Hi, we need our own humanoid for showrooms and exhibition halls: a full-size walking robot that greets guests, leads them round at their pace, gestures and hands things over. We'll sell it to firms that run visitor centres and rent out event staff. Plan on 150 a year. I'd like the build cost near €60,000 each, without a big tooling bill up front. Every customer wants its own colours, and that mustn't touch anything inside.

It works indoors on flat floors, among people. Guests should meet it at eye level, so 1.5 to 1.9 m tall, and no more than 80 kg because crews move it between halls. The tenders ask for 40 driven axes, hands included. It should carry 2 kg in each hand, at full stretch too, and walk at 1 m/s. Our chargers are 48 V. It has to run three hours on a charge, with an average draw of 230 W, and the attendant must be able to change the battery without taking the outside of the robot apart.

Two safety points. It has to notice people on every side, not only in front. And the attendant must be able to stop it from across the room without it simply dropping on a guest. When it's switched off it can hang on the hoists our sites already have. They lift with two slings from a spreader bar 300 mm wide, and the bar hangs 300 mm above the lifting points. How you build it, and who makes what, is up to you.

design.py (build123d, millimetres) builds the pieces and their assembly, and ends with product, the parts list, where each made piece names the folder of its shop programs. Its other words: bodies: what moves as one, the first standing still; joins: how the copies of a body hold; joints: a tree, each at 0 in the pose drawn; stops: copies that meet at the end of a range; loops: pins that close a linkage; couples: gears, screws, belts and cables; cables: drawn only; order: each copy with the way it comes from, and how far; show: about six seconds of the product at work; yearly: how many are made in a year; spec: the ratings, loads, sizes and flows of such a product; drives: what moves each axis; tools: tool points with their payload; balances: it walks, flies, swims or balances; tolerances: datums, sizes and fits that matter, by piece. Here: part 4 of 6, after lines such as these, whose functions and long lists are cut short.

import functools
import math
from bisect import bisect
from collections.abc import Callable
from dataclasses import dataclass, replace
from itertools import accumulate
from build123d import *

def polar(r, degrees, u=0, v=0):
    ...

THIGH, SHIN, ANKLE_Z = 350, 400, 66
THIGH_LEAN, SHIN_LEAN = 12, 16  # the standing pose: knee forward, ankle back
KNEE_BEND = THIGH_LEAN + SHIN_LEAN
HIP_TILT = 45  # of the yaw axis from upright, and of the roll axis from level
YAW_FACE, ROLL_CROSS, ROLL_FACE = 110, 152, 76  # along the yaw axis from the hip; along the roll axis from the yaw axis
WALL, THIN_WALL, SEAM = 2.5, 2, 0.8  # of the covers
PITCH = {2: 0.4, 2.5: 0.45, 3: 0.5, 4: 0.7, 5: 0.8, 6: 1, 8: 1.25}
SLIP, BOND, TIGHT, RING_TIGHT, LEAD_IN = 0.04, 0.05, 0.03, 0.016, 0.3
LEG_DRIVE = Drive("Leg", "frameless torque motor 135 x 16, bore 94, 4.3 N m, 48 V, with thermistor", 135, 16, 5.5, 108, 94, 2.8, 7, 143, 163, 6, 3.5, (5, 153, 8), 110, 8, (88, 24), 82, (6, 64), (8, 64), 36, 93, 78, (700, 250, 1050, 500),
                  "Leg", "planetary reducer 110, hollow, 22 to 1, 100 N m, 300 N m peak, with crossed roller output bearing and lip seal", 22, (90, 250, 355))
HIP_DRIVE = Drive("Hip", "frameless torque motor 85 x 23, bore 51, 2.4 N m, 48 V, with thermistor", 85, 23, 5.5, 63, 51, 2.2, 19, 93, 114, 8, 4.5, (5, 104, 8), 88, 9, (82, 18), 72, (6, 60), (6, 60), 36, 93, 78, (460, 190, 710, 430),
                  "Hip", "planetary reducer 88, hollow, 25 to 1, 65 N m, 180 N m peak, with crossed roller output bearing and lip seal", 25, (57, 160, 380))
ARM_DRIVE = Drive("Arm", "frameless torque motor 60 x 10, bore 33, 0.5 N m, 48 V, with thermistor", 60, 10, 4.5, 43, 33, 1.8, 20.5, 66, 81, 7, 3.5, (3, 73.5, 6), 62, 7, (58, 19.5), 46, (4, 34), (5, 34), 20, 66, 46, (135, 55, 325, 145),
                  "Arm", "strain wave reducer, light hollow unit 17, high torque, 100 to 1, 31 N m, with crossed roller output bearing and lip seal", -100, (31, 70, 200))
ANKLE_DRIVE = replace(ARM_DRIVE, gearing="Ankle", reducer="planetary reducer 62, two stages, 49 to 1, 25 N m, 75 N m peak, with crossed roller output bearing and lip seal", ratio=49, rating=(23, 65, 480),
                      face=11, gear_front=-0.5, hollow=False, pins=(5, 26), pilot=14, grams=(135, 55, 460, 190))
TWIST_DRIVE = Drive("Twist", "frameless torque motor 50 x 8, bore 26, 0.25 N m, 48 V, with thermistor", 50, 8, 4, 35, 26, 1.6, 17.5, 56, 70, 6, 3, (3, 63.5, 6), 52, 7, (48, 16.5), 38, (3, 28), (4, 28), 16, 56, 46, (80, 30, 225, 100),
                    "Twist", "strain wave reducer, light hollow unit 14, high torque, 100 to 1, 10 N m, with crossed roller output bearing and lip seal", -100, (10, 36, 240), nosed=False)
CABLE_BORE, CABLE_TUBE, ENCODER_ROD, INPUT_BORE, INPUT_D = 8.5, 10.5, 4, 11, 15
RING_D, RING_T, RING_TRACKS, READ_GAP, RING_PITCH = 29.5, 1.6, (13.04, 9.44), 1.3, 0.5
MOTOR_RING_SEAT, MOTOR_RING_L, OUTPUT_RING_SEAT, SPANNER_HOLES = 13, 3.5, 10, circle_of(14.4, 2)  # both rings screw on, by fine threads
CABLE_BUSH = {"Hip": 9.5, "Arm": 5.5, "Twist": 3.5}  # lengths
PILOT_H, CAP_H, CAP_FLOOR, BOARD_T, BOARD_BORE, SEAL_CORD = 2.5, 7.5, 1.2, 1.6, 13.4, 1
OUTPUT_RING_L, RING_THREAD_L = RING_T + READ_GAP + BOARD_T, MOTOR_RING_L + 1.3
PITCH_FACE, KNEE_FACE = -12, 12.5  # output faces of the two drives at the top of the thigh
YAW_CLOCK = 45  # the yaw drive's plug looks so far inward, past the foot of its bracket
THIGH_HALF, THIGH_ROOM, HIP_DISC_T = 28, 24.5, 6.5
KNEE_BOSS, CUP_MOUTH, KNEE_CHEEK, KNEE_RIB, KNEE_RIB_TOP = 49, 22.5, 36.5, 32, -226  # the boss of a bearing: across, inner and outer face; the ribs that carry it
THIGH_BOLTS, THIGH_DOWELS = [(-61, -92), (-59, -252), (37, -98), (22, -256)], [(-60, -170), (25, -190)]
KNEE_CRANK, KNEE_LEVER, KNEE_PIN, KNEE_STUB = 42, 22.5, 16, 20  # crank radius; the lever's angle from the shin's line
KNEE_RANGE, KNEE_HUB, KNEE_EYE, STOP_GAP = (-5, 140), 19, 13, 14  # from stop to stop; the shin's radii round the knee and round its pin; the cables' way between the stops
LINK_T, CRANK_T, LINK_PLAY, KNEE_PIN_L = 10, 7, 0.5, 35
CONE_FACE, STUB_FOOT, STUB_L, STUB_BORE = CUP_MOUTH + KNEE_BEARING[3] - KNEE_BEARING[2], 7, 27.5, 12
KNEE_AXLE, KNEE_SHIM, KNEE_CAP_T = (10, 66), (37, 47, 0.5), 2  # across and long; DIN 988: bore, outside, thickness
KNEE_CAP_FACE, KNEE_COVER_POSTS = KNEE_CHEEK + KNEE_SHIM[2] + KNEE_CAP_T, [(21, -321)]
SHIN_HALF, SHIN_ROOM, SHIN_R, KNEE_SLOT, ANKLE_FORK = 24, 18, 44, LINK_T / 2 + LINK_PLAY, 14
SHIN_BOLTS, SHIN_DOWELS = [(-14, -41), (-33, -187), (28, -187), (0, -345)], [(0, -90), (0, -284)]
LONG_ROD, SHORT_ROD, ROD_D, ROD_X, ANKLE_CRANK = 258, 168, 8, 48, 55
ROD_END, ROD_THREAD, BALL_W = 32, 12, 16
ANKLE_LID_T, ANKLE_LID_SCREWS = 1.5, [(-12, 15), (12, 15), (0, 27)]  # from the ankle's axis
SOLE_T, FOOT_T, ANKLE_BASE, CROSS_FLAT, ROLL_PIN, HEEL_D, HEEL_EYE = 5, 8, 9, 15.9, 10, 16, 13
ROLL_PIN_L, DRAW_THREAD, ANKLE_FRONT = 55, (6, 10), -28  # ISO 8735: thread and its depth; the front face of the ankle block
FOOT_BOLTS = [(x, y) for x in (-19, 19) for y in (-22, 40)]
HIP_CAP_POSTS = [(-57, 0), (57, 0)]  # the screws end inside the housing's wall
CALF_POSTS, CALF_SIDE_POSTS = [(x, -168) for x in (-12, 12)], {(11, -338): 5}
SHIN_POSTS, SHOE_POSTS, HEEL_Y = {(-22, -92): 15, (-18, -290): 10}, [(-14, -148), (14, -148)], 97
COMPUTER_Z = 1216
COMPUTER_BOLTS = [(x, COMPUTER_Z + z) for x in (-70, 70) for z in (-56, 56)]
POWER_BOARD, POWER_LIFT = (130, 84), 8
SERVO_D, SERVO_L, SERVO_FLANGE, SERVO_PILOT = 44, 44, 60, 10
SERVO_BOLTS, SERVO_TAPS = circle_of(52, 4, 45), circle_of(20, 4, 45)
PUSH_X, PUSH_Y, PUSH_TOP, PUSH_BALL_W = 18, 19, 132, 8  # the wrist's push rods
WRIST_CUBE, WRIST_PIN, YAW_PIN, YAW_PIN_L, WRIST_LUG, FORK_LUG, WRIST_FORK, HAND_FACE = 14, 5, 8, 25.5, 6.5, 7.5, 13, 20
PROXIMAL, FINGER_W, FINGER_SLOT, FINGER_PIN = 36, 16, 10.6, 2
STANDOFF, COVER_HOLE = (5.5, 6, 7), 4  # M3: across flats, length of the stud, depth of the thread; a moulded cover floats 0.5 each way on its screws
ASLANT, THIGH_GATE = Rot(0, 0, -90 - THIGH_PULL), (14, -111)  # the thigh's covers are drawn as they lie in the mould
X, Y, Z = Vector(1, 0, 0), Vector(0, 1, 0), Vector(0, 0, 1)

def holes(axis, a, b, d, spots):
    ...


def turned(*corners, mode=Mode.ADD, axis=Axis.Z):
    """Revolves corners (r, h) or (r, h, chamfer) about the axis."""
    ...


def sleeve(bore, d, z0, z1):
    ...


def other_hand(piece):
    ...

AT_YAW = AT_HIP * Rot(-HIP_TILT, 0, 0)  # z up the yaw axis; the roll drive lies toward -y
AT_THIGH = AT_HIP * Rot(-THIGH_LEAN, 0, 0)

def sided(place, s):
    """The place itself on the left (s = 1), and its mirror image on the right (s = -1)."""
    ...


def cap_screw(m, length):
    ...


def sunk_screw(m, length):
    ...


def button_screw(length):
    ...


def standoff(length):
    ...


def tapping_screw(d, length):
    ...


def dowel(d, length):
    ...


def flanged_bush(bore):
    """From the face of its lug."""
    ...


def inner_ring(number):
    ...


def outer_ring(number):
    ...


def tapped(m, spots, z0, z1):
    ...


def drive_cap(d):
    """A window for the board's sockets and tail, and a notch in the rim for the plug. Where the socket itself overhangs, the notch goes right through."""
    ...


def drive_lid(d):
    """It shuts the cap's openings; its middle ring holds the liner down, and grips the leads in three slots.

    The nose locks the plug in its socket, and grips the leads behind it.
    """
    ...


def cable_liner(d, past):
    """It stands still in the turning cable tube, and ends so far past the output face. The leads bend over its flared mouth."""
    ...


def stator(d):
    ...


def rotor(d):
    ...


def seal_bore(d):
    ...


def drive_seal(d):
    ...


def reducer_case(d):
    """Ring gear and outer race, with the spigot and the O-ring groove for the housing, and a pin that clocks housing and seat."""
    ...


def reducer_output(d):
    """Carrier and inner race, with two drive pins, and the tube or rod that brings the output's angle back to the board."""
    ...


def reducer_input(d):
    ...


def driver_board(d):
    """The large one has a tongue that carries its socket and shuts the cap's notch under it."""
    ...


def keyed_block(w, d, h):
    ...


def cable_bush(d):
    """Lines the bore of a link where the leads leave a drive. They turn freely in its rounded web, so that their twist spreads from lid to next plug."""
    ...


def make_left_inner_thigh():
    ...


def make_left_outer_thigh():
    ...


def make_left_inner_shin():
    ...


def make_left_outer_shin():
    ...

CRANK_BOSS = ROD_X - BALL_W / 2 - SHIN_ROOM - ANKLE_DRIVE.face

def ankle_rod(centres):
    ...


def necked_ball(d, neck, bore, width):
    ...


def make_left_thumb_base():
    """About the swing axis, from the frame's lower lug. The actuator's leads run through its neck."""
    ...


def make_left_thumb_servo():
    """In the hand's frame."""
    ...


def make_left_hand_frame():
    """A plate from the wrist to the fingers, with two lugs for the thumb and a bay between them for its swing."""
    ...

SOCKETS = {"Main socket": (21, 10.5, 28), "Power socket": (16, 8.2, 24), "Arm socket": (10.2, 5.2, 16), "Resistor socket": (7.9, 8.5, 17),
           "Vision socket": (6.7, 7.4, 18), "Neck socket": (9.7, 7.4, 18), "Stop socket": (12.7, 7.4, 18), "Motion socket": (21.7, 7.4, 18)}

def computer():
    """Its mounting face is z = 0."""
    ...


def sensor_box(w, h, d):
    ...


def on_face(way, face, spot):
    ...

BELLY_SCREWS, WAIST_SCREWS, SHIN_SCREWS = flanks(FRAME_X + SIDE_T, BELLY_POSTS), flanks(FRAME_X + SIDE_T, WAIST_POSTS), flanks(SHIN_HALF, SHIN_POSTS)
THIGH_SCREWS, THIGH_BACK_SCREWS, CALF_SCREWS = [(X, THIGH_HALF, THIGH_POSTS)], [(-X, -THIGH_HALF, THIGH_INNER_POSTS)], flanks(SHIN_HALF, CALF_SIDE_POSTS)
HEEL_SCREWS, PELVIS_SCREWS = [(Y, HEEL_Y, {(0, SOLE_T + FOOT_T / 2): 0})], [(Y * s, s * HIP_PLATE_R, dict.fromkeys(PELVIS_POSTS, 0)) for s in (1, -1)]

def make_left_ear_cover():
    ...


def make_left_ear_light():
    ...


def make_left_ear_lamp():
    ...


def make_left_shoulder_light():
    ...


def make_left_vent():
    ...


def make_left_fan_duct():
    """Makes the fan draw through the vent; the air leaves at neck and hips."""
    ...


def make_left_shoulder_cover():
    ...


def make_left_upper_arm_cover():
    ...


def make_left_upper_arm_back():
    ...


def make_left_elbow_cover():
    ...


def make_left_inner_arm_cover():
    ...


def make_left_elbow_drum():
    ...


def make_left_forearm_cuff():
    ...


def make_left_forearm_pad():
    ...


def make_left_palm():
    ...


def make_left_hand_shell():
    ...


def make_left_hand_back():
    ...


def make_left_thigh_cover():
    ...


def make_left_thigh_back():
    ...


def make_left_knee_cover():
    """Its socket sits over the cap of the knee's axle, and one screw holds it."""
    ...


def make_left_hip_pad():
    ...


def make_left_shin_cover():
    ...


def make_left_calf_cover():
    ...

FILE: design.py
def make_twist_drive_cap():
    return drive_cap(TWIST_DRIVE)


def make_twist_motor_stator():
    return stator(TWIST_DRIVE)


def make_twist_motor_rotor():
    return rotor(TWIST_DRIVE)


def make_twist_drive_seal():
    return drive_seal(TWIST_DRIVE)


def make_leg_reducer_case():
    return reducer_case(LEG_DRIVE)


def make_leg_reducer_output():
    return reducer_output(LEG_DRIVE)


def make_leg_reducer_input():
    return reducer_input(LEG_DRIVE)


def make_hip_reducer_case():
    return reducer_case(HIP_DRIVE)


def make_hip_reducer_output():
    return reducer_output(HIP_DRIVE)


def make_hip_reducer_input():
    return reducer_input(HIP_DRIVE)


def make_arm_reducer_case():
    return reducer_case(ARM_DRIVE)


def make_arm_reducer_output():
    return reducer_output(ARM_DRIVE)


def make_arm_reducer_input():
    return reducer_input(ARM_DRIVE)


def make_ankle_reducer_case():
    return reducer_case(ANKLE_DRIVE)


def make_ankle_reducer_output():
    return reducer_output(ANKLE_DRIVE)


def make_ankle_reducer_input():
    return reducer_input(ANKLE_DRIVE)


def make_twist_reducer_case():
    return reducer_case(TWIST_DRIVE)


def make_twist_reducer_output():
    return reducer_output(TWIST_DRIVE)


def make_twist_reducer_input():
    return reducer_input(TWIST_DRIVE)


def make_motor_encoder_ring():
    """A pin spanner screws its spigot into the rotor hub."""
    with BuildPart() as ring:
        turned((INPUT_BORE / 2, 0), (RING_D / 2, 0), (RING_D / 2, RING_T), (MOTOR_RING_SEAT / 2, RING_T), (MOTOR_RING_SEAT / 2, RING_T + MOTOR_RING_L), (INPUT_BORE / 2, RING_T + MOTOR_RING_L))
        holes(Z, 0, RING_T, 1.2, SPANNER_HOLES)
    return ring.part


def make_output_encoder_ring():
    """Its hub passes the board, and a pin spanner screws it against the tube's shoulder; so it comes off to free the board."""
    bore, length = OUTPUT_RING_SEAT / 2, OUTPUT_RING_L
    with BuildPart() as ring:
        turned((bore, 0), (RING_D / 2, 0), (RING_D / 2, RING_T), (6, RING_T), (6, length), (bore, length))
        holes(Z, 0, RING_T, 1.2, SPANNER_HOLES)
    return ring.part


def make_main_socket():
    return keyed_block(*SOCKETS["Main socket"])


def make_power_socket():
    return keyed_block(*SOCKETS["Power socket"])


def make_arm_socket():
    return keyed_block(*SOCKETS["Arm socket"])


def make_resistor_socket():
    return keyed_block(*SOCKETS["Resistor socket"])


def make_vision_socket():
    return keyed_block(*SOCKETS["Vision socket"])


def make_neck_socket():
    return keyed_block(*SOCKETS["Neck socket"])


def make_stop_socket():
    return keyed_block(*SOCKETS["Stop socket"])


def make_motion_socket():
    return keyed_block(*SOCKETS["Motion socket"])


def make_large_driver_board():
    return driver_board(LEG_DRIVE)


def make_small_driver_board():
    return driver_board(ARM_DRIVE)


def make_hip_cable_bush():
    return cable_bush(HIP_DRIVE)


def make_arm_cable_bush():
    return cable_bush(ARM_DRIVE)


def make_twist_cable_bush():
    return cable_bush(TWIST_DRIVE)


def make_leg_cable_liner():
    """It passes the knee's crank and link, and all but meets the liner of the drive opposite."""
    return cable_liner(LEG_DRIVE, (KNEE_FACE - PITCH_FACE) / 2 - 0.5)


def make_hip_cable_liner():
    return cable_liner(HIP_DRIVE, PILOT_H - 0.5)


def make_arm_cable_liner():
    return cable_liner(ARM_DRIVE, PILOT_H - 0.5)


def make_twist_cable_liner():
    return cable_liner(TWIST_DRIVE, PILOT_H - 0.5)


def make_arm_drive_lid():
    return drive_lid(ARM_DRIVE)


def make_twist_drive_lid():
    """It goes into the yoke's cup; the plug comes in through the cup's window."""
    return drive_lid(TWIST_DRIVE)


def make_bearing_6803_inner_ring():
    return inner_ring(6803)


def make_bearing_6803_outer_ring():
    return outer_ring(6803)


def make_bearing_6001_inner_ring():
    return inner_ring(6001)


def make_bearing_6001_outer_ring():
    return outer_ring(6001)


def make_knee_shim():
    bore, outside, thick = KNEE_SHIM
    return sleeve(bore, outside, 0, thick)


def make_right_inner_thigh():
    return other_hand(make_left_inner_thigh())


def make_right_outer_thigh():
    return other_hand(make_left_outer_thigh())


def make_right_inner_shin():
    return other_hand(make_left_inner_shin())


def make_right_outer_shin():
    return other_hand(make_left_outer_shin())


def make_long_ankle_rod():
    return ankle_rod(LONG_ROD)


def make_short_ankle_rod():
    return ankle_rod(SHORT_ROD)


def make_right_hand_frame():
    return other_hand(make_left_hand_frame())


def make_right_palm():
    return other_hand(make_left_palm())


def make_right_hand_shell():
    return other_hand(make_left_hand_shell())


def make_right_thumb_base():
    return other_hand(make_left_thumb_base())


def make_right_thumb_servo():
    return other_hand(make_left_thumb_servo())


def make_right_elbow_drum():
    return other_hand(make_left_elbow_drum())


def make_right_forearm_pad():
    return other_hand(make_left_forearm_pad())


def make_right_knee_cover():
    return other_hand(make_left_knee_cover())


def make_right_hip_pad():
    return other_hand(make_left_hip_pad())


def make_right_vent():
    return other_hand(make_left_vent())


def make_right_upper_arm_cover():
    return other_hand(make_left_upper_arm_cover())


def make_right_upper_arm_back():
    return other_hand(make_left_upper_arm_back())


def make_right_elbow_cover():
    return other_hand(make_left_elbow_cover())


def make_right_inner_arm_cover():
    return other_hand(make_left_inner_arm_cover())


def make_right_hand_back():
    return other_hand(make_left_hand_back())


def make_right_calf_cover():
    return other_hand(make_left_calf_cover())


def make_right_forearm_cuff():
    return other_hand(make_left_forearm_cuff())


def make_right_shoulder_cover():
    return other_hand(make_left_shoulder_cover())


def make_right_thigh_cover():
    return other_hand(make_left_thigh_cover())


def make_right_shin_cover():
    return other_hand(make_left_shin_cover())


def make_right_thigh_back():
    return other_hand(make_left_thigh_back())


def make_right_ear_light():
    return other_hand(make_left_ear_light())


def make_right_ear_cover():
    return other_hand(make_left_ear_cover())


def make_right_ear_lamp():
    return other_hand(make_left_ear_lamp())


def make_knee_link_bush():
    bore, r = (KNEE_PIN + 0.03) / 2, KNEE_PIN / 2 + 1
    with BuildPart() as bush:
        turned((bore, 0, LEAD_IN), (r, 0, LEAD_IN), (r, LINK_T, LEAD_IN), (bore, LINK_T, LEAD_IN))
    return bush.part


def make_flanged_bush_4():
    return flanged_bush(4)


def make_flanged_bush_5():
    return flanged_bush(5)


def make_flanged_bush_8():
    return flanged_bush(8)


def make_rod_end_ball():
    return necked_ball(16, 9, 6, BALL_W)


def make_wrist_ball():
    return necked_ball(9, 4.6, 3, PUSH_BALL_W)


def make_motion_computer():
    return computer()


def make_vision_computer():
    return computer()


def make_inertial_unit():
    return sensor_box(32, 32, 16)


def make_stop_receiver():
    return sensor_box(32, 36, 18)


def make_head_camera():
    return sensor_box(32, 22, 12)


def make_right_fan_duct():
    return other_hand(make_left_fan_duct())


def make_right_shoulder_light():
    return other_hand(make_left_shoulder_light())


def make_board_spacer():
    return sleeve(3.2, 6, 0, POWER_LIFT)


def make_short_cover_screw():
    return button_screw(5)


def make_standoff_m3x5():
    return standoff(5)


def make_standoff_m3x10():
    return standoff(10)


def make_standoff_m3x15():
    return standoff(15)


def make_standoff_m3x20():
    return standoff(20)


def make_standoff_m3x25():
    return standoff(25)


def make_standoff_m3x35():
    return standoff(35)


def make_standoff_m3x55():
    return standoff(55)


def make_frame_dowel():
    return dowel(5, 16)


def make_knee_pin():
    return dowel(KNEE_PIN, KNEE_PIN_L)


def make_long_wrist_pin():
    return dowel(WRIST_PIN, 2 * WRIST_FORK)


def make_finger_drive_pin():
    return dowel(FINGER_PIN, 6)


def make_long_finger_pin():
    return dowel(FINGER_PIN, 16)


def make_short_finger_pin():
    return dowel(FINGER_PIN, 10)


def make_screw_m2x6():
    return cap_screw(2, 6)


def make_screw_m2x12():
    return cap_screw(2, 12)


def make_screw_m2_5x6():
    return cap_screw(2.5, 6)


def make_screw_m2_5x16():
    return cap_screw(2.5, 16)


def make_screw_m3x6():
    return cap_screw(3, 6)


def make_screw_m3x8():
    return cap_screw(3, 8)


def make_screw_m3x12():
    return cap_screw(3, 12)


def make_screw_m3x16():
    return cap_screw(3, 16)


def make_screw_m3x25():
    return cap_screw(3, 25)


def make_screw_m4x10():
    return cap_screw(4, 10)


def make_screw_m4x16():
    return cap_screw(4, 16)


def make_screw_m5x12():
    return cap_screw(5, 12)


def make_screw_m5x16():
    return cap_screw(5, 16)


def make_screw_m5x20():
    return cap_screw(5, 20)


def make_screw_m6x16():
    return cap_screw(6, 16)


def make_screw_m6x20():
    return cap_screw(6, 20)


def make_screw_m6x25():
    return cap_screw(6, 25)


def make_rod_end_screw():
    return cap_screw(6, 25)


def make_sunk_screw_m6x16():
    return sunk_screw(6, 16)


def make_sunk_screw_m3x12():
    return sunk_screw(3, 12)


def make_battery_screw():
    return cap_screw(5, 16)


def make_tapping_screw():
    return tapping_screw(2.9, 13)


# ---------------------------------------------------------------- what each piece is
RED, WHITE, GREY, SLATE, BLACK = "#8f1810 paint", "#e6e9f0 paint", "#232528 paint", "#161b22 paint", "#0b0c0e paint"
AL6061, AL7075 = ("aluminium 6061-T6", "black anodised"), ("aluminium 7075-T6", "#17181b anodised")
BRIGHT_7075, STAINLESS = ("aluminium 7075-T6", "aluminium"), ("stainless steel 304", "stainless steel")
STEEL = ("alloy steel 42CrMo4", "blackened steel")  # bought quenched and tempered
NYLON = ("PA6-GF30", "#232528 plastic")
POLYESTER = ("PBT-GF30", "black plastic")  # bears a drive's heat, and the thread lock of its screws
FR4 = ("FR4", "green plastic")
REDUCER_CASE = "aluminium 7075 flange and nose round steel gears and race"
ROD_END_UNIT = "female rod end M8, high misalignment 30 degrees, bore 6, 8 kN"
KNEE_UNIT = "tapered roller bearing 32004 X, 20 x 42 x 15, greased, 27 kN static"
WRIST_UNIT = "linear servo actuator with lead screw, encoder and ball eyes, 48 V, 300 N, stroke 44"
FINGER_UNIT = "micro linear servo actuator with lead screw, potentiometer and one-wire serial bus, 8 V, 110 N, stroke 12"
THUMB_UNIT = "micro geared servo with encoder and one-wire serial bus, 8 V, 0.6 N m"
NECK_UNIT = "servo actuator 44 with planetary gear, encoder and driver, 48 V, 6 N m"
ROD_END_THREAD = [{"male": False, "d": ROD_D, "pitch": PITCH[ROD_D], "from": [0, ROD_END, 0], "to": [0, ROD_END - 16, 0]}]
COMPUTER_THREADS = tapped(4, [(x, z - COMPUTER_Z) for x, z in COMPUTER_BOLTS], 0, 9)


def made(folder, stuff):
    return {"folder": folder, "material": stuff[0], "finish": stuff[1]}


def unit(name, material, finish, grams, threads=None):
    return {"bought": name, "material": material, "finish": finish, "grams": grams, **({"threads": threads} if threads else {})}


def ring_thread(male, d, z0, z1):
    return [{"male": male, "d": d, "pitch": RING_PITCH, "from": [0, 0, z0], "to": [0, 0, z1]}]


def output_threads(d):
    return tapped(d.taps[0], d.output_spots, d.face, d.face - 10.5) + ring_thread(True, OUTPUT_RING_SEAT, d.back, d.tube_end)


def standoff_unit(length):
    _, stud, depth = STANDOFF
    threads = [{"male": True, "d": 3, "pitch": PITCH[3], "from": [0, 0, 0], "to": [0, 0, -stud]}, *tapped(3, [(0, 0)], length, max(length - depth, 1))]
    return unit(f"hexagon standoff M3 x {length}, male and female", "steel", "zinc steel", round(0.2 * length, 1), threads)


PIECES = {
    "Leg drive housing": made("leg_drive_housing", AL6061),
    "Leg rotor hub": made("leg_rotor_hub", BRIGHT_7075),
    "Leg motor stator": unit(LEG_DRIVE.motor, "laminated silicon steel and copper", "copper", LEG_DRIVE.grams[0]),
    "Leg motor rotor": unit(LEG_DRIVE.motor, "steel ring with neodymium magnets", "nickel", LEG_DRIVE.grams[1]),
    "Leg drive seal": {"bought": f"ORING {seal_bore(LEG_DRIVE)}x{SEAL_CORD}"},
    "Hip drive housing": made("hip_drive_housing", AL6061),
    "Hip rotor hub": made("hip_rotor_hub", BRIGHT_7075),
    "Large drive cap": made("large_drive_cap", AL6061),
    "Hip motor stator": unit(HIP_DRIVE.motor, "laminated silicon steel and copper", "copper", HIP_DRIVE.grams[0]),
    "Hip motor rotor": unit(HIP_DRIVE.motor, "steel ring with neodymium magnets", "nickel", HIP_DRIVE.grams[1]),
    "Hip drive seal": {"bought": f"ORING {seal_bore(HIP_DRIVE)}x{SEAL_CORD}"},
    "Arm drive housing": made("arm_drive_housing", AL6061),
    "Arm rotor hub": made("arm_rotor_hub", BRIGHT_7075),
    "Arm drive cap": made("arm_drive_cap", AL6061),
    "Arm motor stator": unit(ARM_DRIVE.motor, "laminated silicon steel and copper", "copper", ARM_DRIVE.grams[0]),
    "Arm motor rotor": unit(ARM_DRIVE.motor, "steel ring with neodymium magnets", "nickel", ARM_DRIVE.grams[1]),
    "Arm drive seal": {"bought": f"ORING {seal_bore(ARM_DRIVE)}x{SEAL_CORD}"},
    "Twist drive housing": made("twist_drive_housing", AL6061),
    "Twist rotor hub": made("twist_rotor_hub", BRIGHT_7075),
    "Twist drive cap": made("twist_drive_cap", AL6061),
    "Twist motor stator": unit(TWIST_DRIVE.motor, "laminated silicon steel and copper", "copper", TWIST_DRIVE.grams[0]),
    "Twist motor rotor": unit(TWIST_DRIVE.motor, "steel ring with neodymium magnets", "nickel", TWIST_DRIVE.grams[1]),
    "Twist drive seal": {"bought": f"ORING {seal_bore(TWIST_DRIVE)}x{SEAL_CORD}"},
    "Leg reducer case": unit(LEG_DRIVE.reducer, REDUCER_CASE, "black anodised", LEG_DRIVE.grams[2]),
    "Leg reducer output": unit(LEG_DRIVE.reducer, "bearing steel", "bright steel", LEG_DRIVE.grams[3], output_threads(LEG_DRIVE)),
    "Leg reducer input": unit(LEG_DRIVE.reducer, "alloy steel", "bright steel", round(0.64 * (-9.5 - LEG_DRIVE.wall))),
    "Hip reducer case": unit(HIP_DRIVE.reducer, REDUCER_CASE, "black anodised", HIP_DRIVE.grams[2]),
    "Hip reducer output": unit(HIP_DRIVE.reducer, "bearing steel", "bright steel", HIP_DRIVE.grams[3], output_threads(HIP_DRIVE)),
    "Hip reducer input": unit(HIP_DRIVE.reducer, "alloy steel", "bright steel", round(0.64 * (-9.5 - HIP_DRIVE.wall))),
    "Arm reducer case": unit(ARM_DRIVE.reducer, REDUCER_CASE, "black anodised", ARM_DRIVE.grams[2]),
    "Arm reducer output": unit(ARM_DRIVE.reducer, "bearing steel", "bright steel", ARM_DRIVE.grams[3], output_threads(ARM_DRIVE)),
    "Arm reducer input": unit(ARM_DRIVE.reducer, "alloy steel", "bright steel", round(0.64 * (-9.5 - ARM_DRIVE.wall))),
    "Ankle reducer case": unit(ANKLE_DRIVE.reducer, REDUCER_CASE, "black anodised", ANKLE_DRIVE.grams[2]),
    "Ankle reducer output": unit(ANKLE_DRIVE.reducer, "bearing steel", "bright steel", ANKLE_DRIVE.grams[3], output_threads(ANKLE_DRIVE)),
    "Ankle reducer input": unit(ANKLE_DRIVE.reducer, "alloy steel", "bright steel", round(0.64 * (-9.5 - ANKLE_DRIVE.wall))),
    "Twist reducer case": unit(TWIST_DRIVE.reducer, REDUCER_CASE, "black anodised", TWIST_DRIVE.grams[2]),
    "Twist reducer output": unit(TWIST_DRIVE.reducer, "bearing steel", "bright steel", TWIST_DRIVE.grams[3], output_threads(TWIST_DRIVE)),
    "Twist reducer input": unit(TWIST_DRIVE.reducer, "alloy steel", "bright steel", round(0.64 * (-9.5 - TWIST_DRIVE.wall))),
    "Motor encoder ring": unit("nonius magnetic encoder ring 29.5 x 1.6 with spigot M13 x 0.5, 32 and 31 pole pairs", "ferrite layer on a steel disc", "blackened steel", 7, ring_thread(True, MOTOR_RING_SEAT, RING_T, RING_T + MOTOR_RING_L)),
    "Output encoder ring": unit("nonius magnetic encoder ring 29.5 x 1.6 with hub M10 x 0.5, 32 and 31 pole pairs", "ferrite layer on a steel disc", "blackened steel", 6, ring_thread(False, OUTPUT_RING_SEAT, OUTPUT_RING_L, 0)),
    "Large driver board": made("large_driver_board", FR4),
    "Small driver board": made("small_driver_board", FR4),
    "Power board": made("power_board", FR4),
    "Hip cable bush": unit("rubber cable grommet for a bore of 36", "rubber EPDM", "black rubber", 2.4),
    "Arm cable bush": unit("rubber cable grommet for a bore of 20", "rubber EPDM", "black rubber", 0.7),
    "Twist cable bush": unit("rubber cable grommet for a bore of 16", "rubber EPDM", "black rubber", 0.4),
    "Leg cable liner": unit("PTFE sleeving 7.6 x 8.2, flanged at one end, 69 long", "PTFE", "white plastic", 1.2),
    "Hip cable liner": unit("PTFE sleeving 7.6 x 8.2, flanged at one end, 79 long", "PTFE", "white plastic", 1.4),
    "Arm cable liner": unit("PTFE sleeving 7.6 x 8.2, flanged at one end, 64 long", "PTFE", "white plastic", 1.1),
    "Twist cable liner": unit("PTFE sleeving 7.6 x 8.2, flanged at one end, 59 long", "PTFE", "white plastic", 1.0),
    "Large drive connector": unit("keyed connector Powerpole 45 A, 2 poles, right-angle board pair with crimp plug", "PC and copper", "red plastic", 11),
    "Small drive socket": unit("keyed right-angle header Micro-Fit+, 2 poles, 13 A", "LCP and copper", "black plastic", 0.6),
    "Small drive plug": unit("latched crimp plug Micro-Fit+, 2 poles, 13 A", "PA6 and copper", "black plastic", 0.6),
    "Bus socket": unit("keyed and latched connector JST GH, 2 poles, with plug", "PA6 and brass", "black plastic", 0.3),
    "Power socket": unit("keyed connector XT60 with plug, 60 A", "PA6 and brass", "orange plastic", 7),
    "Main socket": unit("keyed connector XT90 with plug, 90 A", "PA6 and brass", "orange plastic", 15),
    "Arm socket": unit("keyed connector XT30 with plug, 30 A", "PA6 and brass", "orange plastic", 2),
    "Resistor socket": unit("latched connector JST VH, 2 poles, with plug, 10 A", "PA6 and brass", "white plastic", 1.5),
    "Vision socket": unit("latched connector Micro-Fit 3.0, 2 poles, with plug, 5 A", "PA6 and brass", "black plastic", 1),
    "Neck socket": unit("latched connector Micro-Fit 3.0, 4 poles, with plug, 5 A", "PA6 and brass", "black plastic", 1.5),
    "Stop socket": unit("latched connector Micro-Fit 3.0, 6 poles, with plug, 5 A", "PA6 and brass", "black plastic", 2),
    "Motion socket": unit("latched connector Micro-Fit 3.0, 12 poles, with plug, 5 A", "PA6 and brass", "black plastic", 3.5),
    "Bearing 6803 inner ring": {"bought": "BEARING 6803"},
    "Bearing 6803 outer ring": {"bought": "BEARING 6803"},
    "Bearing 6001 inner ring": {"bought": "BEARING 6001"},
    "Bearing 6001 outer ring": {"bought": "BEARING 6001"},
    "Knee bearing cone": unit(KNEE_UNIT, "bearing steel", "bright steel", 64),
    "Knee bearing cup": unit(KNEE_UNIT, "bearing steel", "bright steel", 34),
    "Knee shim": unit("shim ring DIN 988 37 x 47, chosen from 0.1 to 1 for no end play", "steel", "bright steel", 2.6),
    "Hip plate": made("hip_plate", AL7075),
    "Pelvis block": made("pelvis_block", AL7075),
    "Hip roll bracket": made("hip_roll_bracket", AL7075),
    "Hip yaw bracket": made("hip_yaw_bracket", AL7075),
    "Ankle block": made("ankle_block", AL7075),
    "Foot plate": made("foot_plate", AL7075),
    "Shoulder bracket": made("shoulder_bracket", AL7075),
    "Upper arm link": made("upper_arm_link", AL7075),
    "Arm yoke": made("arm_yoke", AL7075),
    "Forearm spine": made("forearm_spine", AL7075),
    "Wrist fork": made("wrist_fork", AL7075),
    "Left hand frame": made("left_hand_frame", AL7075),
    "Right hand frame": made("right_hand_frame", AL7075),
    "Torso side": made("torso_side", AL6061),
    "Torso base": made("torso_base", AL6061),
    "Torso top": made("torso_top", AL6061),
    "Front panel": made("front_panel", AL6061),
    "Battery cradle": made("battery_cradle", AL6061),
    "Neck yoke": made("neck_yoke", AL6061),
    "Neck strut": made("neck_strut", AL6061),
    "Head carrier": made("head_carrier", AL6061),
    "Left inner thigh": made("left_inner_thigh", AL7075),
    "Right inner thigh": made("right_inner_thigh", AL7075),
    "Left outer thigh": made("left_outer_thigh", AL7075),
    "Right outer thigh": made("right_outer_thigh", AL7075),
    "Left inner shin": made("left_inner_shin", AL7075),
    "Right inner shin": made("right_inner_shin", AL7075),
    "Left outer shin": made("left_outer_shin", AL7075),
    "Right outer shin": made("right_outer_shin", AL7075),
    "Knee crank": made("knee_crank", STEEL),
    "Knee link": made("knee_link", STEEL),
    "Knee stub": made("knee_stub", STEEL),
    "Knee axle": made("knee_axle", STEEL),
    "Knee axle cap": made("knee_axle_cap", STEEL),
    "Ankle cross": made("ankle_cross", STEEL),
    "Heel shaft": made("heel_shaft", STEEL),
    "Ankle crank": made("ankle_crank", BRIGHT_7075),
    "Ankle bearing lid": made("ankle_bearing_lid", ("aluminium 5052-H32", "black anodised")),
    "Long ankle rod": made("long_ankle_rod", STAINLESS),
    "Short ankle rod": made("short_ankle_rod", STAINLESS),
    "Wrist cross": made("wrist_cross", STEEL),
    "Wrist yaw pin": made("wrist_yaw_pin", STEEL),
    "Wrist shaft": made("wrist_shaft", STEEL),
    "Finger link": made("finger_link", STAINLESS),
    "Finger drive link": made("finger_drive_link", ("phosphor bronze", "bronze")),
    "Sole": made("sole", ("rubber", "black rubber")),
    "Finger base": made("finger_base", NYLON),
    "Finger proximal": made("finger_proximal", NYLON),
    "Finger tip": made("finger_tip", NYLON),
    "Shoe": made("shoe", ("PC-ABS", GREY)),
    "Elbow cap": made("elbow_cap", ("PC-ABS", GREY)),
    "Hip cap": made("hip_cap", ("PC-ABS", GREY)),
    "Hip drive lid": made("hip_drive_lid", POLYESTER),
    "Knee drive lid": made("knee_drive_lid", POLYESTER),
    "Arm drive lid": made("arm_drive_lid", POLYESTER),
    "Twist drive lid": made("twist_drive_lid", POLYESTER),
    "Left palm": made("left_palm", ("PC-ABS", GREY)),
    "Right palm": made("right_palm", ("PC-ABS", GREY)),
    "Left hand shell": made("left_hand_shell", ("PC-ABS", GREY)),
    "Right hand shell": made("right_hand_shell", ("PC-ABS", GREY)),
    "Left thumb base": made("left_thumb_base", ("PA12", GREY)),
    "Right thumb base": made("right_thumb_base", ("PA12", GREY)),
    "Left elbow drum": made("left_elbow_drum", ("PC-ABS", GREY)),
    "Right elbow drum": made("right_elbow_drum", ("PC-ABS", GREY)),
    "Left forearm pad": made("left_forearm_pad", ("TPU", "#232528 plastic")),
    "Right forearm pad": made("right_forearm_pad", ("TPU", "#232528 plastic")),
    "Left knee cover": made("left_knee_cover", ("PA12", GREY)),
    "Right knee cover": made("right_knee_cover", ("PA12", GREY)),
    "Left hip pad": made("left_hip_pad", ("PA12", GREY)),
    "Right hip pad": made("right_hip_pad", ("PA12", GREY)),
    "Left vent": made("left_vent", ("PA12", GREY)),
    "Right vent": made("right_vent", ("PA12", GREY)),
    "Left upper arm cover": made("left_upper_arm_cover", ("PC-ABS", RED)),
    "Right upper arm cover": made("right_upper_arm_cover", ("PC-ABS", RED)),
    "Left upper arm back": made("left_upper_arm_back", ("PC-ABS", RED)),
    "Right upper arm back": made("right_upper_arm_back", ("PC-ABS", RED)),
    "Left elbow cover": made("left_elbow_cover", ("PC-ABS", RED)),
    "Right elbow cover": made("right_elbow_cover", ("PC-ABS", RED)),
    "Left inner arm cover": made("left_inner_arm_cover", ("PC-ABS", RED)),
    "Right inner arm cover": made("right_inner_arm_cover", ("PC-ABS", RED)),
    "Left hand back": made("left_hand_back", ("PC-ABS", RED)),
    "Right hand back": made("right_hand_back", ("PC-ABS", RED)),
    "Left calf cover": made("left_calf_cover", ("PC-ABS", RED)),
    "Right calf cover": made("right_calf_cover", ("PC-ABS", RED)),
    "Left forearm cuff": made("left_forearm_cuff", ("PC-ABS", RED)),
    "Right forearm cuff": made("right_forearm_cuff", ("PC-ABS", RED)),
    "Forearm shell": made("forearm_shell", ("PC-ABS", RED)),
    "Left shoulder cover": made("left_shoulder_cover", ("PC-ABS", WHITE)),
    "Right shoulder cover": made("right_shoulder_cover", ("PC-ABS", WHITE)),
    "Left thigh cover": made("left_thigh_cover", ("PC-ABS", RED)),
    "Right thigh cover": made("right_thigh_cover", ("PC-ABS", RED)),
    "Left shin cover": made("left_shin_cover", ("PC-ABS", RED)),
    "Right shin cover": made("right_shin_cover", ("PC-ABS", RED)),
    "Left thigh back": made("left_thigh_back", ("PC-ABS", GREY)),
    "Right thigh back": made("right_thigh_back", ("PC-ABS", GREY)),
    "Left ear light": made("left_ear_light", ("PC", "#2a2fe0 plastic")),
    "Right ear light": made("right_ear_light", ("PC", "#2a2fe0 plastic")),
    "Face shell": made("face_shell", ("PC-ABS", BLACK)),
    "Visor": made("visor", ("PC", "#07080c plastic")),
    "Helmet": made("helmet", ("PC-ABS", BLACK)),
    "Left ear cover": made("left_ear_cover", ("PC-ABS", BLACK)),
    "Right ear cover": made("right_ear_cover", ("PC-ABS", BLACK)),
    "Collar": made("collar", ("PC", "#0b0c0e plastic")),
    "Chest plate": made("chest_plate", ("PC-ABS", WHITE)),
    "Back cover": made("back_cover", ("PC-ABS", WHITE)),
    "Belly cover": made("belly_cover", ("PC-ABS", SLATE)),
    "Pelvis cover": made("pelvis_cover", ("PC-ABS", BLACK)),
    "Pelvis keel": made("pelvis_keel", ("PC-ABS", BLACK)),
    "Waist cover": made("waist_cover", ("PC-ABS", SLATE)),
    "Knee link bush": unit("wrapped bush 16 x 18 x 10", "steel, bronze and PTFE", "bronze", 4),
    "Ankle bush": unit("flanged composite bush 10 x 12 x 9, flange 18", "steel, bronze and PTFE", "bronze", 3),
    "Flanged bush 4": unit("flanged plain bush, oil-impregnated, 4 x 7 x 4, flange 10", "sintered bronze", "bronze", 1),
    "Flanged bush 5": unit("flanged plain bush, oil-impregnated, 5 x 7 x 5, flange 11", "sintered bronze", "bronze", 1),
    "Flanged bush 8": unit("flanged plain bush, oil-impregnated, 8 x 10 x 5.5, flange 15", "sintered bronze", "bronze", 2),
    "Rod end": unit(ROD_END_UNIT, "zinc steel", "zinc steel", 28, ROD_END_THREAD),
    "Rod end ball": unit(ROD_END_UNIT, "bearing steel", "chrome", 12),
    "Rod lock nut": {"bought": "ISO4035 M8"},
    "Wrist actuator": unit(WRIST_UNIT, "aluminium", "black paint", 75),
    "Wrist push rod": unit(WRIST_UNIT, "stainless steel", "bright steel", 12),
    "Wrist ball": unit(WRIST_UNIT, "bearing steel", "chrome", 2),
    "Finger actuator": unit(FINGER_UNIT, "aluminium", "black paint", 17),
    "Finger push rod": unit(FINGER_UNIT, "stainless steel", "bright steel", 3),
    "Left thumb servo": unit(THUMB_UNIT, "steel", "zinc steel", 12),
    "Right thumb servo": unit(THUMB_UNIT, "steel", "zinc steel", 12),
    "Thumb servo shaft": unit(THUMB_UNIT, "steel", "bright steel", 2),
    "Hand controller": unit("six-channel servo controller module for the hand, 48 V in, 8 V converter out, CAN", "FR4", "green plastic", 9),
    "Neck servo": unit(NECK_UNIT, "aluminium", "black paint", 170),
    "Neck servo output": unit(NECK_UNIT, "steel", "bright steel", 40, tapped(3, SERVO_TAPS, SERVO_L, SERVO_L - 8)),
    "Battery": unit("lithium battery pack 48 V 18 Ah, 864 Wh, with protection board, fuse, thermistor and power switch", "PC-ABS V0 and cells", "#1c1e22 plastic", 5500),
    "Battery socket": unit("blade battery connector, 6 blades, 60 A", "PBT and brass", "black plastic", 18),
    "Brake resistor": unit("wirewound resistor in aluminium housing, 5.6 ohm, 50 W", "aluminium", "aluminium", 30),
    "Motion computer": unit("box computer, 16 cores, CAN and Ethernet, 48 V 45 W", "aluminium", "black paint", 1200, COMPUTER_THREADS),
    "Vision computer": unit("box computer with 200 TOPS graphics module, audio amplifier and 12 V sensor outlets, 48 V 60 W", "aluminium", "black paint", 1300, COMPUTER_THREADS),
    "Inertial unit": unit("inertial measurement unit, 5 V", "aluminium", "black paint", 45),
    "Stop receiver": unit("wireless emergency stop receiver, two contacts, 48 V", "ABS", "yellow plastic", 40),
    "Head camera": unit("depth camera with microphone array, USB 5 V", "aluminium", "black paint", 35),
    "Belly camera": unit("depth camera, USB 5 V", "aluminium", "black paint", 90),
    "Rear camera": unit("fisheye camera, 200 degrees, USB 5 V", "aluminium", "black paint", 35),
    "Side camera": unit("small fisheye camera, 180 degrees, USB 5 V", "aluminium", "black paint", 20),
    "Lidar": unit("lidar, 12 V 6 W", "aluminium", "black plastic", 200),
    "Face display": unit("face display module 3.5 inch with USB hub and two LED outlets, 5 V", "glass", "black plastic", 50),
    "Speaker": unit("voice loudspeaker, 50 mm, 4 ohm, 5 W", "steel", "black paint", 30),
    "Fan": unit("cooling fan, 50 x 50 x 20, 12 V 3 W", "PBT", "black plastic", 32),
    "Left fan duct": made("left_fan_duct", ("PA12", "black plastic")),
    "Right fan duct": made("right_fan_duct", ("PA12", "black plastic")),
    "Chest light": unit("flexible LED light strip, blue, 5 V", "PVC", "#3038f0 plastic", 8),
    "Left shoulder light": unit("short LED light strip, blue, 5 V", "PVC", "#3038f0 plastic", 1),
    "Right shoulder light": unit("short LED light strip, blue, 5 V", "PVC", "#3038f0 plastic", 1),
    "Left ear lamp": unit("flexible LED ring 60, blue, 5 V, 0.5 W", "PVC", "#3038f0 plastic", 2),
    "Right ear lamp": unit("flexible LED ring 60, blue, 5 V, 0.5 W", "PVC", "#3038f0 plastic", 2),
    "Lifting eye": unit("long-shank shoulder eye bolt M8, class 10.9, zinc flake, 140 kg", "alloy steel", "zinc steel", 28, [{"male": True, "d": 8, "pitch": PITCH[8], "from": [0, 0, 0], "to": [0, 0, -10]}]),
    "Board spacer": unit("aluminium spacer 3.2 x 6 x 8", "aluminium", "aluminium", 0.5),
    "Standoff M3x5, thread lock": standoff_unit(5),
    "Standoff M3x10, thread lock": standoff_unit(10),
    "Standoff M3x15, thread lock": standoff_unit(15),
    "Standoff M3x20, thread lock": standoff_unit(20),
    "Standoff M3x25, thread lock": standoff_unit(25),
    "Standoff M3x35, thread lock": standoff_unit(35),
    "Standoff M3x55, thread lock": standoff_unit(55),
    "Frame dowel": {"bought": "ISO2338 5x16"},
    "Knee pin": {"bought": "ISO2338 16x35"},
    "Ankle roll pin": unit("hardened parallel pin with draw thread and air flat, ISO 8735 10 x 55", "hardened steel", "bright steel", 31, tapped(DRAW_THREAD[0], [(0, 0)], 0, DRAW_THREAD[1])),
    "Long wrist pin": {"bought": "ISO2338 5x26"},
    "Finger drive pin": {"bought": "ISO2338 2x6"},
    "Long finger pin": unit("hinge pin for plastics 2 x 16, knurled at one end", "hardened stainless steel", "bright steel", 0.4),
    "Short finger pin": unit("hinge pin for plastics 2 x 10, knurled at one end", "hardened stainless steel", "bright steel", 0.2),
    "Screw M2x6, thread lock": {"bought": "ISO4762 M2x6"},
    "Screw M2x12, thread lock": {"bought": "ISO4762 M2x12"},
    "Screw M2.5x6, thread lock": {"bought": "ISO4762 M2.5x6"},
    "Screw M2.5x16, thread lock": {"bought": "ISO4762 M2.5x16"},
    "Screw M3x6": {"bought": "ISO4762 M3x6"},
    "Screw M3x8": {"bought": "ISO4762 M3x8"},
    "Cover screw": {"bought": "ISO7380 M3x8"},
    "Short cover screw": {"bought": "ISO7380 M3x5"},
    "Screw M3x12, thread lock": {"bought": "ISO4762 M3x12"},
    "Screw M3x16, thread lock": {"bought": "ISO4762 M3x16"},
    "Screw M3x25": {"bought": "ISO4762 M3x25"},
    "Screw M4x10, thread lock": {"bought": "ISO4762 M4x10"},

    "Screw M4x16, thread lock": {"bought": "ISO4762 M4x16"},
    "Screw M5x12, thread lock": {"bought": "ISO4762 M5x12"},
    "Screw M5x16, thread lock": {"bought": "ISO4762 M5x16"},
    "Screw M5x20, thread lock": {"bought": "ISO4762 M5x20"},
    "Screw M6x16, thread lock": {"bought": "ISO4762 M6x16"},
    "Screw M6x20, thread lock": {"bought": "ISO4762 M6x20"},
    "Screw M6x25, thread lock": {"bought": "ISO4762 M6x25"},
    "Rod end screw, class 12.9, thread lock": {"bought": "ISO4762 M6x25"},
    "Sunk screw M6x16, thread lock": {"bought": "ISO10642 M6x16"},
    "Sunk screw M3x12, thread lock": {"bought": "ISO10642 M3x12"},
    "Battery screw, nylon patch": {"bought": "ISO4762 M5x16"},
    "Tapping screw": {"bought": "TAPPING 2.9x13"},
}

# ---------------------------------------------------------------- where each copy sits, what carries it, and when it goes in
PLACES, BODIES, JOINS, JOINTS, STOPS, LOOPS, COUPLES, DRIVES, TOOLS, CABLES = {}, {"torso": []}, [], [], [], [], [], [], [], []
BENCHES = [[]]  # the steps of the robot, and of the groups that are being built aside
BUSHES = {}  # for each link on a drive: the output face, and its thickness there
STANCE = Rot(0, 0, -90)
SIDES = {1: "left", -1: "right"}


@dataclass(frozen=True)
class Frame:
    """A place on a body. It is given for the left side; s = -1 mirrors it to the right."""
    at: Location
    body: str = "torso"
    s: int = 1

    def __mul__(self, move):
        return replace(self, at=self.at * move)

    def on(self, body):
        return replace(self, body=body)

    def facing(self, way, at=(0, 0, 0), y=None):
        """The frame at a point whose z looks along way."""
        y = y if y is not None else Y if abs(way.Z) > 0.9 else Z
        return self * Plane(at, x_dir=y.cross(way), z_dir=way).location

    def point(self, *p):
        v = (self.at * Pos(*p)).position if p else self.at.position
        return list((STANCE * Pos(self.s * v.X, v.Y, v.Z)).position)

    def way(self, v):
        turn = replace(self, at=Pos(-self.at.position) * self.at)
        return list(Vector(turn.point(*v)).normalized())

    def via(self, at, heading):
        """A point of a cable, and the way it runs there."""
        return [self.body, self.point(*at), self.way(heading)]

    def copy(self, name, reverse=False):
        """reverse: on the right side the same piece serves, turned half round its z."""
        name = name if name in PIECES else f"{SIDES[self.s].title()} {name.lower()}"
        PLACES.setdefault(name, []).append(STANCE * sided(self.at, self.s) * Rot(0, 0, 180 * (reverse and self.s < 0)))
        copy = f"{name}-{len(PLACES[name])}"
        BODIES.setdefault(self.body, []).append(copy)
        return copy

    def step(self, copies, way, travel=40, aside=None):
        """aside: the side from which the copies are brought in line with their place."""
        if aside is None:
            way_in = {"from": self.way(way), "travel": travel}
        else:
            way_in = {"path": [[c * far for c in self.way(v)] for v, far in ((way, travel), (aside, 200))]}
        BENCHES[-1].append({"put": list(copies), **(way_in if BENCHES[-1] else {})})

    def put(self, name, way=Z, travel=40, reverse=False, **joins):
        copy = self.copy(name, reverse)
        self.step([copy], way, travel)
        JOINS.extend([copy, other, kind] for kind, other in joins.items())
        return copy

    def screws(self, name, way, seat, spots, travel=25, singly=False, aside=None):
        """Screws whose heads look along way and bear at that coordinate."""
        name = name if name in PIECES else f"{name}, thread lock"
        screws = [self.facing(way, on_face(way, seat, spot)).copy(name) for spot in spots]
        for together in zip(screws) if singly else [screws]:
            self.step(together, way, travel, aside)

    def joint(self, name, moves, axis, limits=None, kind="hinge", pose=0):
        """A joint at this frame's origin; gives the frame on the body that it moves."""
        span = {"range": limits if isinstance(limits, dict) else [v - pose for v in limits]} if limits else {}
        JOINTS.append({"name": name, "type": kind, "on": self.body, "moves": moves, "at": self.point(), "axis": self.way(axis * (self.s if kind == "hinge" else 1)), **span})
        return self.on(moves)

    def loop(self, other, axis, **more):
        LOOPS.append({"between": [self.body, other], "at": self.point(), "axis": self.way(axis), **more})


def begin_group():
    BENCHES.append([])


def end_group(name, frame, way, travel, aside=None):
    steps = BENCHES.pop()
    BENCHES[-1].append({"group": name, "steps": steps})
    frame.step([f"@{name}"], way, travel, aside)


def fit_bearing(number, outer, inner_body, seat, way=Z, travel=14):
    rings = outer.copy(f"Bearing {number} outer ring"), outer.on(inner_body).copy(f"Bearing {number} inner ring")
    outer.step(rings, way, travel)
    JOINS.append([rings[0], seat, "press"])
    return rings[1]


def driven(joint, by, rating, **more):
    DRIVES.append({"joint": joint, "by": list(by), **dict(zip(("rated", "peak", "speed"), rating)), **more})


def fit_drive(d, case, name, moves, limits, pose=0, clock=0, from_front=False, on_bench=None, lid=None):
    """Builds a drive aside and bolts it on. Gives the frame of its output face, which stands turned by clock.

    Its zero is taught on the bench, between index pin and drive pins. on_bench: what is fitted to its output there.
    """
    out = case.joint(name, moves, Z, limits, pose=pose) * Rot(0, 0, clock)
    spin = case.joint(f"{name} rotor", f"{name} rotor", Z)
    board_size, m = "Large" if d.large else "Small", d.small_screw
    begin_group()
    housing = case.put(f"{d.size} drive housing")
    ring = fit_bearing(6803, case * Pos(0, 0, d.wall - 1), spin.body, housing, travel=-d.wall)
    windings = case.put(f"{d.size} motor stator", glue=housing)
    begin_group()
    gears = [f.copy(f"{d.gearing} reducer {part}") for f, part in ((case, "case"), (out, "output"), (spin, "input"))]
    case.step(gears, Z)
    (case * Pos(0, 0, 0.25 - d.flange_t)).put(f"{d.size} drive seal", -Z)
    begin_group()
    hub = spin.put(f"{d.size} rotor hub", glue=gears[2], press=ring)
    magnets = spin.put(f"{d.size} motor rotor", glue=hub)
    end_group(f"{name} rotor", case, -Z, 40)
    end_group(f"{name} reducer", case, Z, 60)
    (spin * Pos(0, 0, d.back + READ_GAP)).put("Motor encoder ring", -Z)
    begin_group()
    board = case.facing(-Z, (0, 0, d.back)).put(f"{board_size} driver board")
    on_board, (x, y, turn) = case.facing(-Z, (0, 0, d.board_top)), d.feed.bus
    sockets = [on_board.copy("Large drive connector" if d.large else "Small drive socket")]
    sockets += [(on_board * Pos(s * x, y) * Rot(0, 0, s * (turn - 90))).copy("Bus socket") for s in SIDES]
    case.step(sockets, -Z, 15)
    JOINS.extend([socket, board, "solder"] for socket in sockets)
    end_group(f"{name} board", case, -Z, 20)
    case.screws(f"Screw M{m}x6", -Z, d.board_top, d.board_spots)
    (out * Pos(0, 0, d.tube_end)).put("Output encoder ring", -Z)
    (case * Pos(0, 0, d.end)).put(f"{'Large' if d.large else d.size} drive cap", -Z)
    if d.hollow:
        case.put(f"{d.size} cable liner", -Z, 85)
    plug_in = lambda: on_board.put("Small drive plug", Y, 20, snap=sockets[0])
    if not (d.large or from_front):
        plug_in()
    case.facing(-Z, (0, 0, d.end)).put(f"{lid or d.size} drive lid")
    case.screws(f"Screw M{m}x{16 if d.large else 12}", -Z, d.end - d.lid_ear, d.cap_spots)
    if on_bench:
        on_bench(out * Pos(0, 0, d.face))
    between_legs = d is LEG_DRIVE and not on_bench
    if between_legs:
        end_group(f"{name} drive", case, -Z, 25, aside=-Y)
    else:
        end_group(f"{name} drive", case, Z if from_front else -Z, 60 if from_front or on_bench else d.face + 9)
    if from_front:
        case.screws("Screw M3x16", Z, 0, d.flange_spots)
        plug_in()
    else:
        case.screws(f"Screw M{d.bolts[0]}x{20 if d is HIP_DRIVE else 16}", -Z, -d.flange_t - d.lip, d.flange_spots, **({"travel": 62, "aside": -Y} if between_legs else {}))
    wire_motor(d, case)
    COUPLES.append({"follows": spin.body, "drive": name, "ratio": d.ratio, "between": [gears[2], gears[1]], "unit": True})
    driven(name, (windings, magnets), d.rating)
    return out * Pos(0, 0, d.face)


def fit_link(frame, name, way, out, d, foot, travel=40, reverse=False):
    """A link goes on the output of drive d with its cable bush. foot: its thickness there."""
    begin_group()
    link = frame.put(name, reverse=reverse)
    BUSHES[out.body] = out, foot
    (out * Pos(0, 0, foot - CABLE_BUSH[d.size])).put(f"{d.size} cable bush", -Z, 16, glue=link)
    end_group(link.lower(), frame, way, travel)
    return link


def screw_cover(frame, screws):
    """screws: (the way the heads look, the frame's face, spots)."""
    for look, seat, spots in screws:
        frame.screws("Screw M3x8", look, seat + WALL * sum(look), spots, 38, singly=True)


def fit_cover(frame, name, way, *screws, travel=70, reverse=False):
    cover = frame.put(name, way, travel, reverse)
    screw_cover(frame, screws)
    return cover


def fit_standoffs(frame, screws):
    """A length of 0 stands for none."""
    for look, face, standoffs in screws:
        for spot, length in standoffs.items():
            if length:
                frame.screws(f"Standoff M3x{length}", look, face, [spot], 10)


def screw_moulding(frame, screws, wall=WALL):
    for look, face, standoffs in screws:
        for spot, length in standoffs.items():
            frame.screws("Short cover screw" if 0 < length < STANDOFF[2] else "Cover screw", look, face + (length + wall) * sum(look), [spot], 12)


def fit_moulding(frame, name, way, travel, screws, drawn=Location(), wall=WALL, reverse=False):
    """Standoffs go into the frame, and the cover's bosses are screwed on their ends."""
    fit_standoffs(frame, screws)
    cover = (frame * drawn).copy(name, reverse)
    frame.step([cover], way, travel)
    screw_moulding(frame, screws, wall)
    return cover


def build_foot(shin, side):
    cross = (shin * Pos(0, 0, -SHIN) * Rot(-SHIN_LEAN, 0, 0)).joint(f"{side} ankle pitch", f"{side} ankle cross", -X, (-30, 52), pose=SHIN_LEAN)
    foot = cross.joint(f"{side} ankle roll", f"{side} foot", Y, (-28, 28)) * Pos(0, 0, -ANKLE_Z)
    begin_group()
    spider = cross.facing(X, y=Z).put("Ankle cross")
    for s in (1, -1):
        cross.facing(Y * s, (0, s * CROSS_FLAT, 0)).put("Ankle bush", press=spider)
    block = foot.put("Ankle block", -Z)
    foot.facing(Y, (0, ANKLE_FRONT, ANKLE_Z)).put("Ankle roll pin", -Z, 65, press=block)
    foot.facing(X, (0, ANKLE_CRANK, ANKLE_Z)).put("Heel shaft", Z, 60, press=block)
    end_group(f"{side} foot", foot, X, 50)
    return foot, spider


def fit_shoe(foot, side):
    begin_group()
    plate = foot.put("Foot plate")
    fit_moulding(foot, "Shoe", Z, 40, HEEL_SCREWS, wall=THIN_WALL)
    foot.screws("Tapping screw", -Z, SOLE_T + FOOT_T - 3, SHOE_POSTS)
    end_group(f"{side} shoe", foot, -Z, 80)
    foot.screws("Screw M5x12", -Z, SOLE_T + FOOT_T - 2.8, FOOT_BOLTS)
    foot.put("Sole", -Z, glue=plate)


def fit_ankle_rod(crank, foot, name, centres, rod_name):
    """crank: the frame of a drive's output face, with y along the crank's arm."""
    crank.put("Ankle crank")
    crank.screws("Screw M4x16", Z, CRANK_BOSS - 3, ARM_DRIVE.output_spots)
    top = crank * Pos(0, ANKLE_CRANK, CRANK_BOSS + BALL_W / 2)
    down = (top.at.inverse() * Pos(top.at.position) * Rot(SHIN_LEAN, 0, 0) * Pos(0, 0, -1)).position
    top = top.facing(Z, y=down)
    rod = top.joint(name, name, Y, {"tilt": [-60, 60], "lean": [-60, 60], "turn": [-10, 10]}, "ball")
    low = rod * Pos(0, centres, 0) * Rot(0, 0, 180)
    begin_group()
    rod.facing(Y, (0, ROD_END - ROD_THREAD, 0)).put(rod_name)
    for end, ball in ((rod, top), (low, low.on(foot.body))):
        end.facing(Y, (0, ROD_END, 0)).put("Rod lock nut", -Z)
        end.step([end.copy("Rod end"), ball.copy("Rod end ball")], -Y)
    end_group(name, rod, Z, 40)
    for ball in (top, low.on(foot.body)):
        ball.screws("Rod end screw, class 12.9", Z, BALL_W / 2, [(0, 0)], 35)
    low.loop(foot.body, Z, type="ball")


def build_shin(thigh, side):
    """The shin with foot, ankle drives, knee link and the cones of the knee's bearings."""
    shin = (thigh * Pos(0, 0, -THIGH) * Rot(KNEE_BEND, 0, 0)).joint(f"{side} knee", f"{side} shin", X, KNEE_RANGE, pose=KNEE_BEND)
    lever = shin * Pos(0, *polar(KNEE_CRANK, 90 + KNEE_LEVER))
    link = (lever * Rot(-KNEE_BEND, 0, 0) * Pos(0, 0, THIGH)).on(f"{side} knee link")
    rings, cranks, mounts = [], [], []
    begin_group()
    for s, which, rod in ((-1, "inner", LONG_ROD), (1, "outer", SHORT_ROD)):
        begin_group()
        half = shin.put(f"{which} shin")
        stub = shin.facing(X * s, (s * STUB_FOOT, 0, 0)).put("Knee stub", press=half)
        shin.facing(X * s, (s * CONE_FACE, 0, 0)).put("Knee bearing cone", press=stub)
        rings.append(fit_bearing(6001, shin.facing(X * s, (s * ANKLE_FORK, 0, -SHIN)), f"{side} ankle cross", half, -Z))
        mounts.append(shin.facing(X * s, (s * SHIN_ROOM, 0, rod - SHIN), y=Z))
        cranks.append(fit_drive(ANKLE_DRIVE, mounts[-1], f"{side} {which} ankle crank", f"{side} {which} ankle crank", (-36, 46) if s > 0 else (-46, 36), clock=-s * (90 + SHIN_LEAN)))
        end_group(f"{side} {which} shin", shin, X * s, 45)
        if s < 0:
            for y, z in SHIN_DOWELS:
                shin.facing(X, (-8, y, z)).put("Frame dowel", press=half)
            lever.facing(X, (-KNEE_PIN_L / 2, 0, 0)).put("Knee pin", press=half)
            begin_group()
            bar = link.put("Knee link")
            for z in (0, -THIGH):
                link.facing(X, (-LINK_T / 2, 0, z)).put("Knee link bush", press=bar)
            end_group(f"{side} knee link", shin, X, 30)
            foot, spider = build_foot(shin, side)
    shin.screws("Screw M5x20", X, 10, SHIN_BOLTS)
    JOINS.extend([ring, spider, "press"] for ring in rings)
    for s in SIDES:
        cheek = shin.facing(X * s, (s * SHIN_HALF, 0, -SHIN))
        cheek.put("Ankle bearing lid", Z, 12)
        cheek.screws("Screw M3x8", Z, ANKLE_LID_T, ANKLE_LID_SCREWS)
    fit_moulding(shin, "Shin cover", -Y, 80, SHIN_SCREWS)
    fit_moulding(shin, "Calf cover", Y, 70, CALF_SCREWS)
    screw_cover(shin, [(Y, SHIN_R, CALF_POSTS)])
    fit_ankle_rod(cranks[0], foot, f"{side} long ankle rod", LONG_ROD, "Long ankle rod")
    fit_ankle_rod(cranks[1], foot, f"{side} short ankle rod", SHORT_ROD, "Short ankle rod")
    fit_shoe(foot, side)
    end_group(f"{side} lower leg", shin, X, 60)
    lever.on(link.body).loop(shin.body, X)
    return shin, half, link, mounts


def fit_knee_axle(knee):
    knee.facing(X).put("Knee axle", travel=80)
    for s in SIDES:
        knee.facing(X * s, (s * KNEE_CHEEK, 0, 0)).put("Knee shim")
        knee.facing(X * s, (s * KNEE_CAP_FACE, 0, 0)).put("Knee axle cap")
        knee.screws("Sunk screw M6x16", X * s, s * KNEE_CAP_FACE, [(0, 0)])


def fit_knee_crank(crank):
    crank.put("Knee crank")
    crank.screws("Sunk screw M6x16", Z, CRANK_T, LEG_DRIVE.output_spots)


def build_leg(s):
    side, hip, leg = SIDES[s], HIP_DRIVE, LEG_DRIVE
    yaw = Frame(AT_YAW, s=s)
    roll_case = yaw.facing(Y, (0, -ROLL_FACE - hip.face, ROLL_CROSS), y=-X)
    out = fit_drive(hip, roll_case, f"{side} hip roll", f"{side} hip roll link", (-40, 37), clock=-90)
    yaw_case = yaw.on(out.body).facing(-Z, (0, 0, YAW_FACE + hip.face), y=-Y)
    fit_link(yaw_case, "Hip roll bracket", -Y, out, hip, 12)
    out.screws("Screw M6x20", Z, 12, hip.output_spots)
    out = fit_drive(hip, yaw_case * Rot(0, 0, YAW_CLOCK), f"{side} hip yaw", f"{side} hip yaw link", (-75, 75), clock=-90 - YAW_CLOCK)
    pitch_case = yaw.on(out.body).facing(X, (PITCH_FACE - leg.face, 0, 0), y=Z)
    fit_link(pitch_case, "Hip yaw bracket", -Y, out, hip, 13)
    out.screws("Screw M6x20", Z, 13, hip.output_spots)
    out = fit_drive(leg, pitch_case, f"{side} hip pitch", f"{side} thigh", (-110, 50), -THIGH_LEAN, clock=HIP_TILT - THIGH_LEAN, lid="Hip")
    pitch_case.put("Hip cap", -Z, 30)
    pitch_case.screws("Screw M3x6", -Z, leg.back + 1 - THIN_WALL, HIP_CAP_POSTS)
    thigh = Frame(AT_THIGH, out.body, s)
    inner = thigh.put("Inner thigh", X)
    out.screws("Sunk screw M6x16", Z, HIP_DISC_T, leg.output_spots)
    thigh.facing(-X, (-CONE_FACE, 0, -THIGH)).put("Knee bearing cup", -Z, 14, press=inner)
    for y, z in THIGH_DOWELS:
        thigh.facing(X, (-8, y, z)).put("Frame dowel", press=inner)
    shin, outer_shin, link, ankle_cases = build_shin(thigh, side)
    begin_group()
    outer = thigh.put("Outer thigh")
    thigh.facing(X, (CONE_FACE, 0, -THIGH)).put("Knee bearing cup", -Z, 14, press=outer)
    end_group(f"{side} outer thigh", thigh, X, 60)
    thigh.screws("Screw M5x20", X, 10, THIGH_BOLTS)
    fit_knee_axle(thigh * Pos(0, 0, -THIGH))
    STOPS.extend({"joint": f"{side} knee", "at": end - KNEE_BEND, "between": [outer_shin, outer]} for end in KNEE_RANGE)
    swing = [-end for end in KNEE_RANGE[::-1]]
    knee_case = thigh.facing(-X, (KNEE_FACE + leg.face, 0, 0), y=-Z)
    # The link is held through the thigh's window while the crank's pin enters its bush.
    crank = fit_drive(leg, knee_case, f"{side} knee crank", f"{side} knee crank", swing, -KNEE_BEND, clock=180 - KNEE_LEVER - KNEE_BEND, on_bench=fit_knee_crank, lid="Knee")
    link.on(crank.body).joint(link.body, link.body, X, swing, pose=-KNEE_BEND)
    fit_moulding(thigh, "Thigh back", Vector(-1, 0.4, 0), 60, THIGH_BACK_SCREWS, drawn=ASLANT.inverse())
    cover = fit_moulding(thigh, "Thigh cover", Vector(1, -0.9, 0), 120, THIGH_SCREWS, drawn=ASLANT.inverse())
    thigh.put("Hip pad", X, glue=cover)
    fit_cover(thigh, "Knee cover", X, (X, KNEE_RIB, KNEE_COVER_POSTS), travel=40)
    wire_leg(roll_case, yaw_case, pitch_case, knee_case, thigh, shin, *ankle_cases)
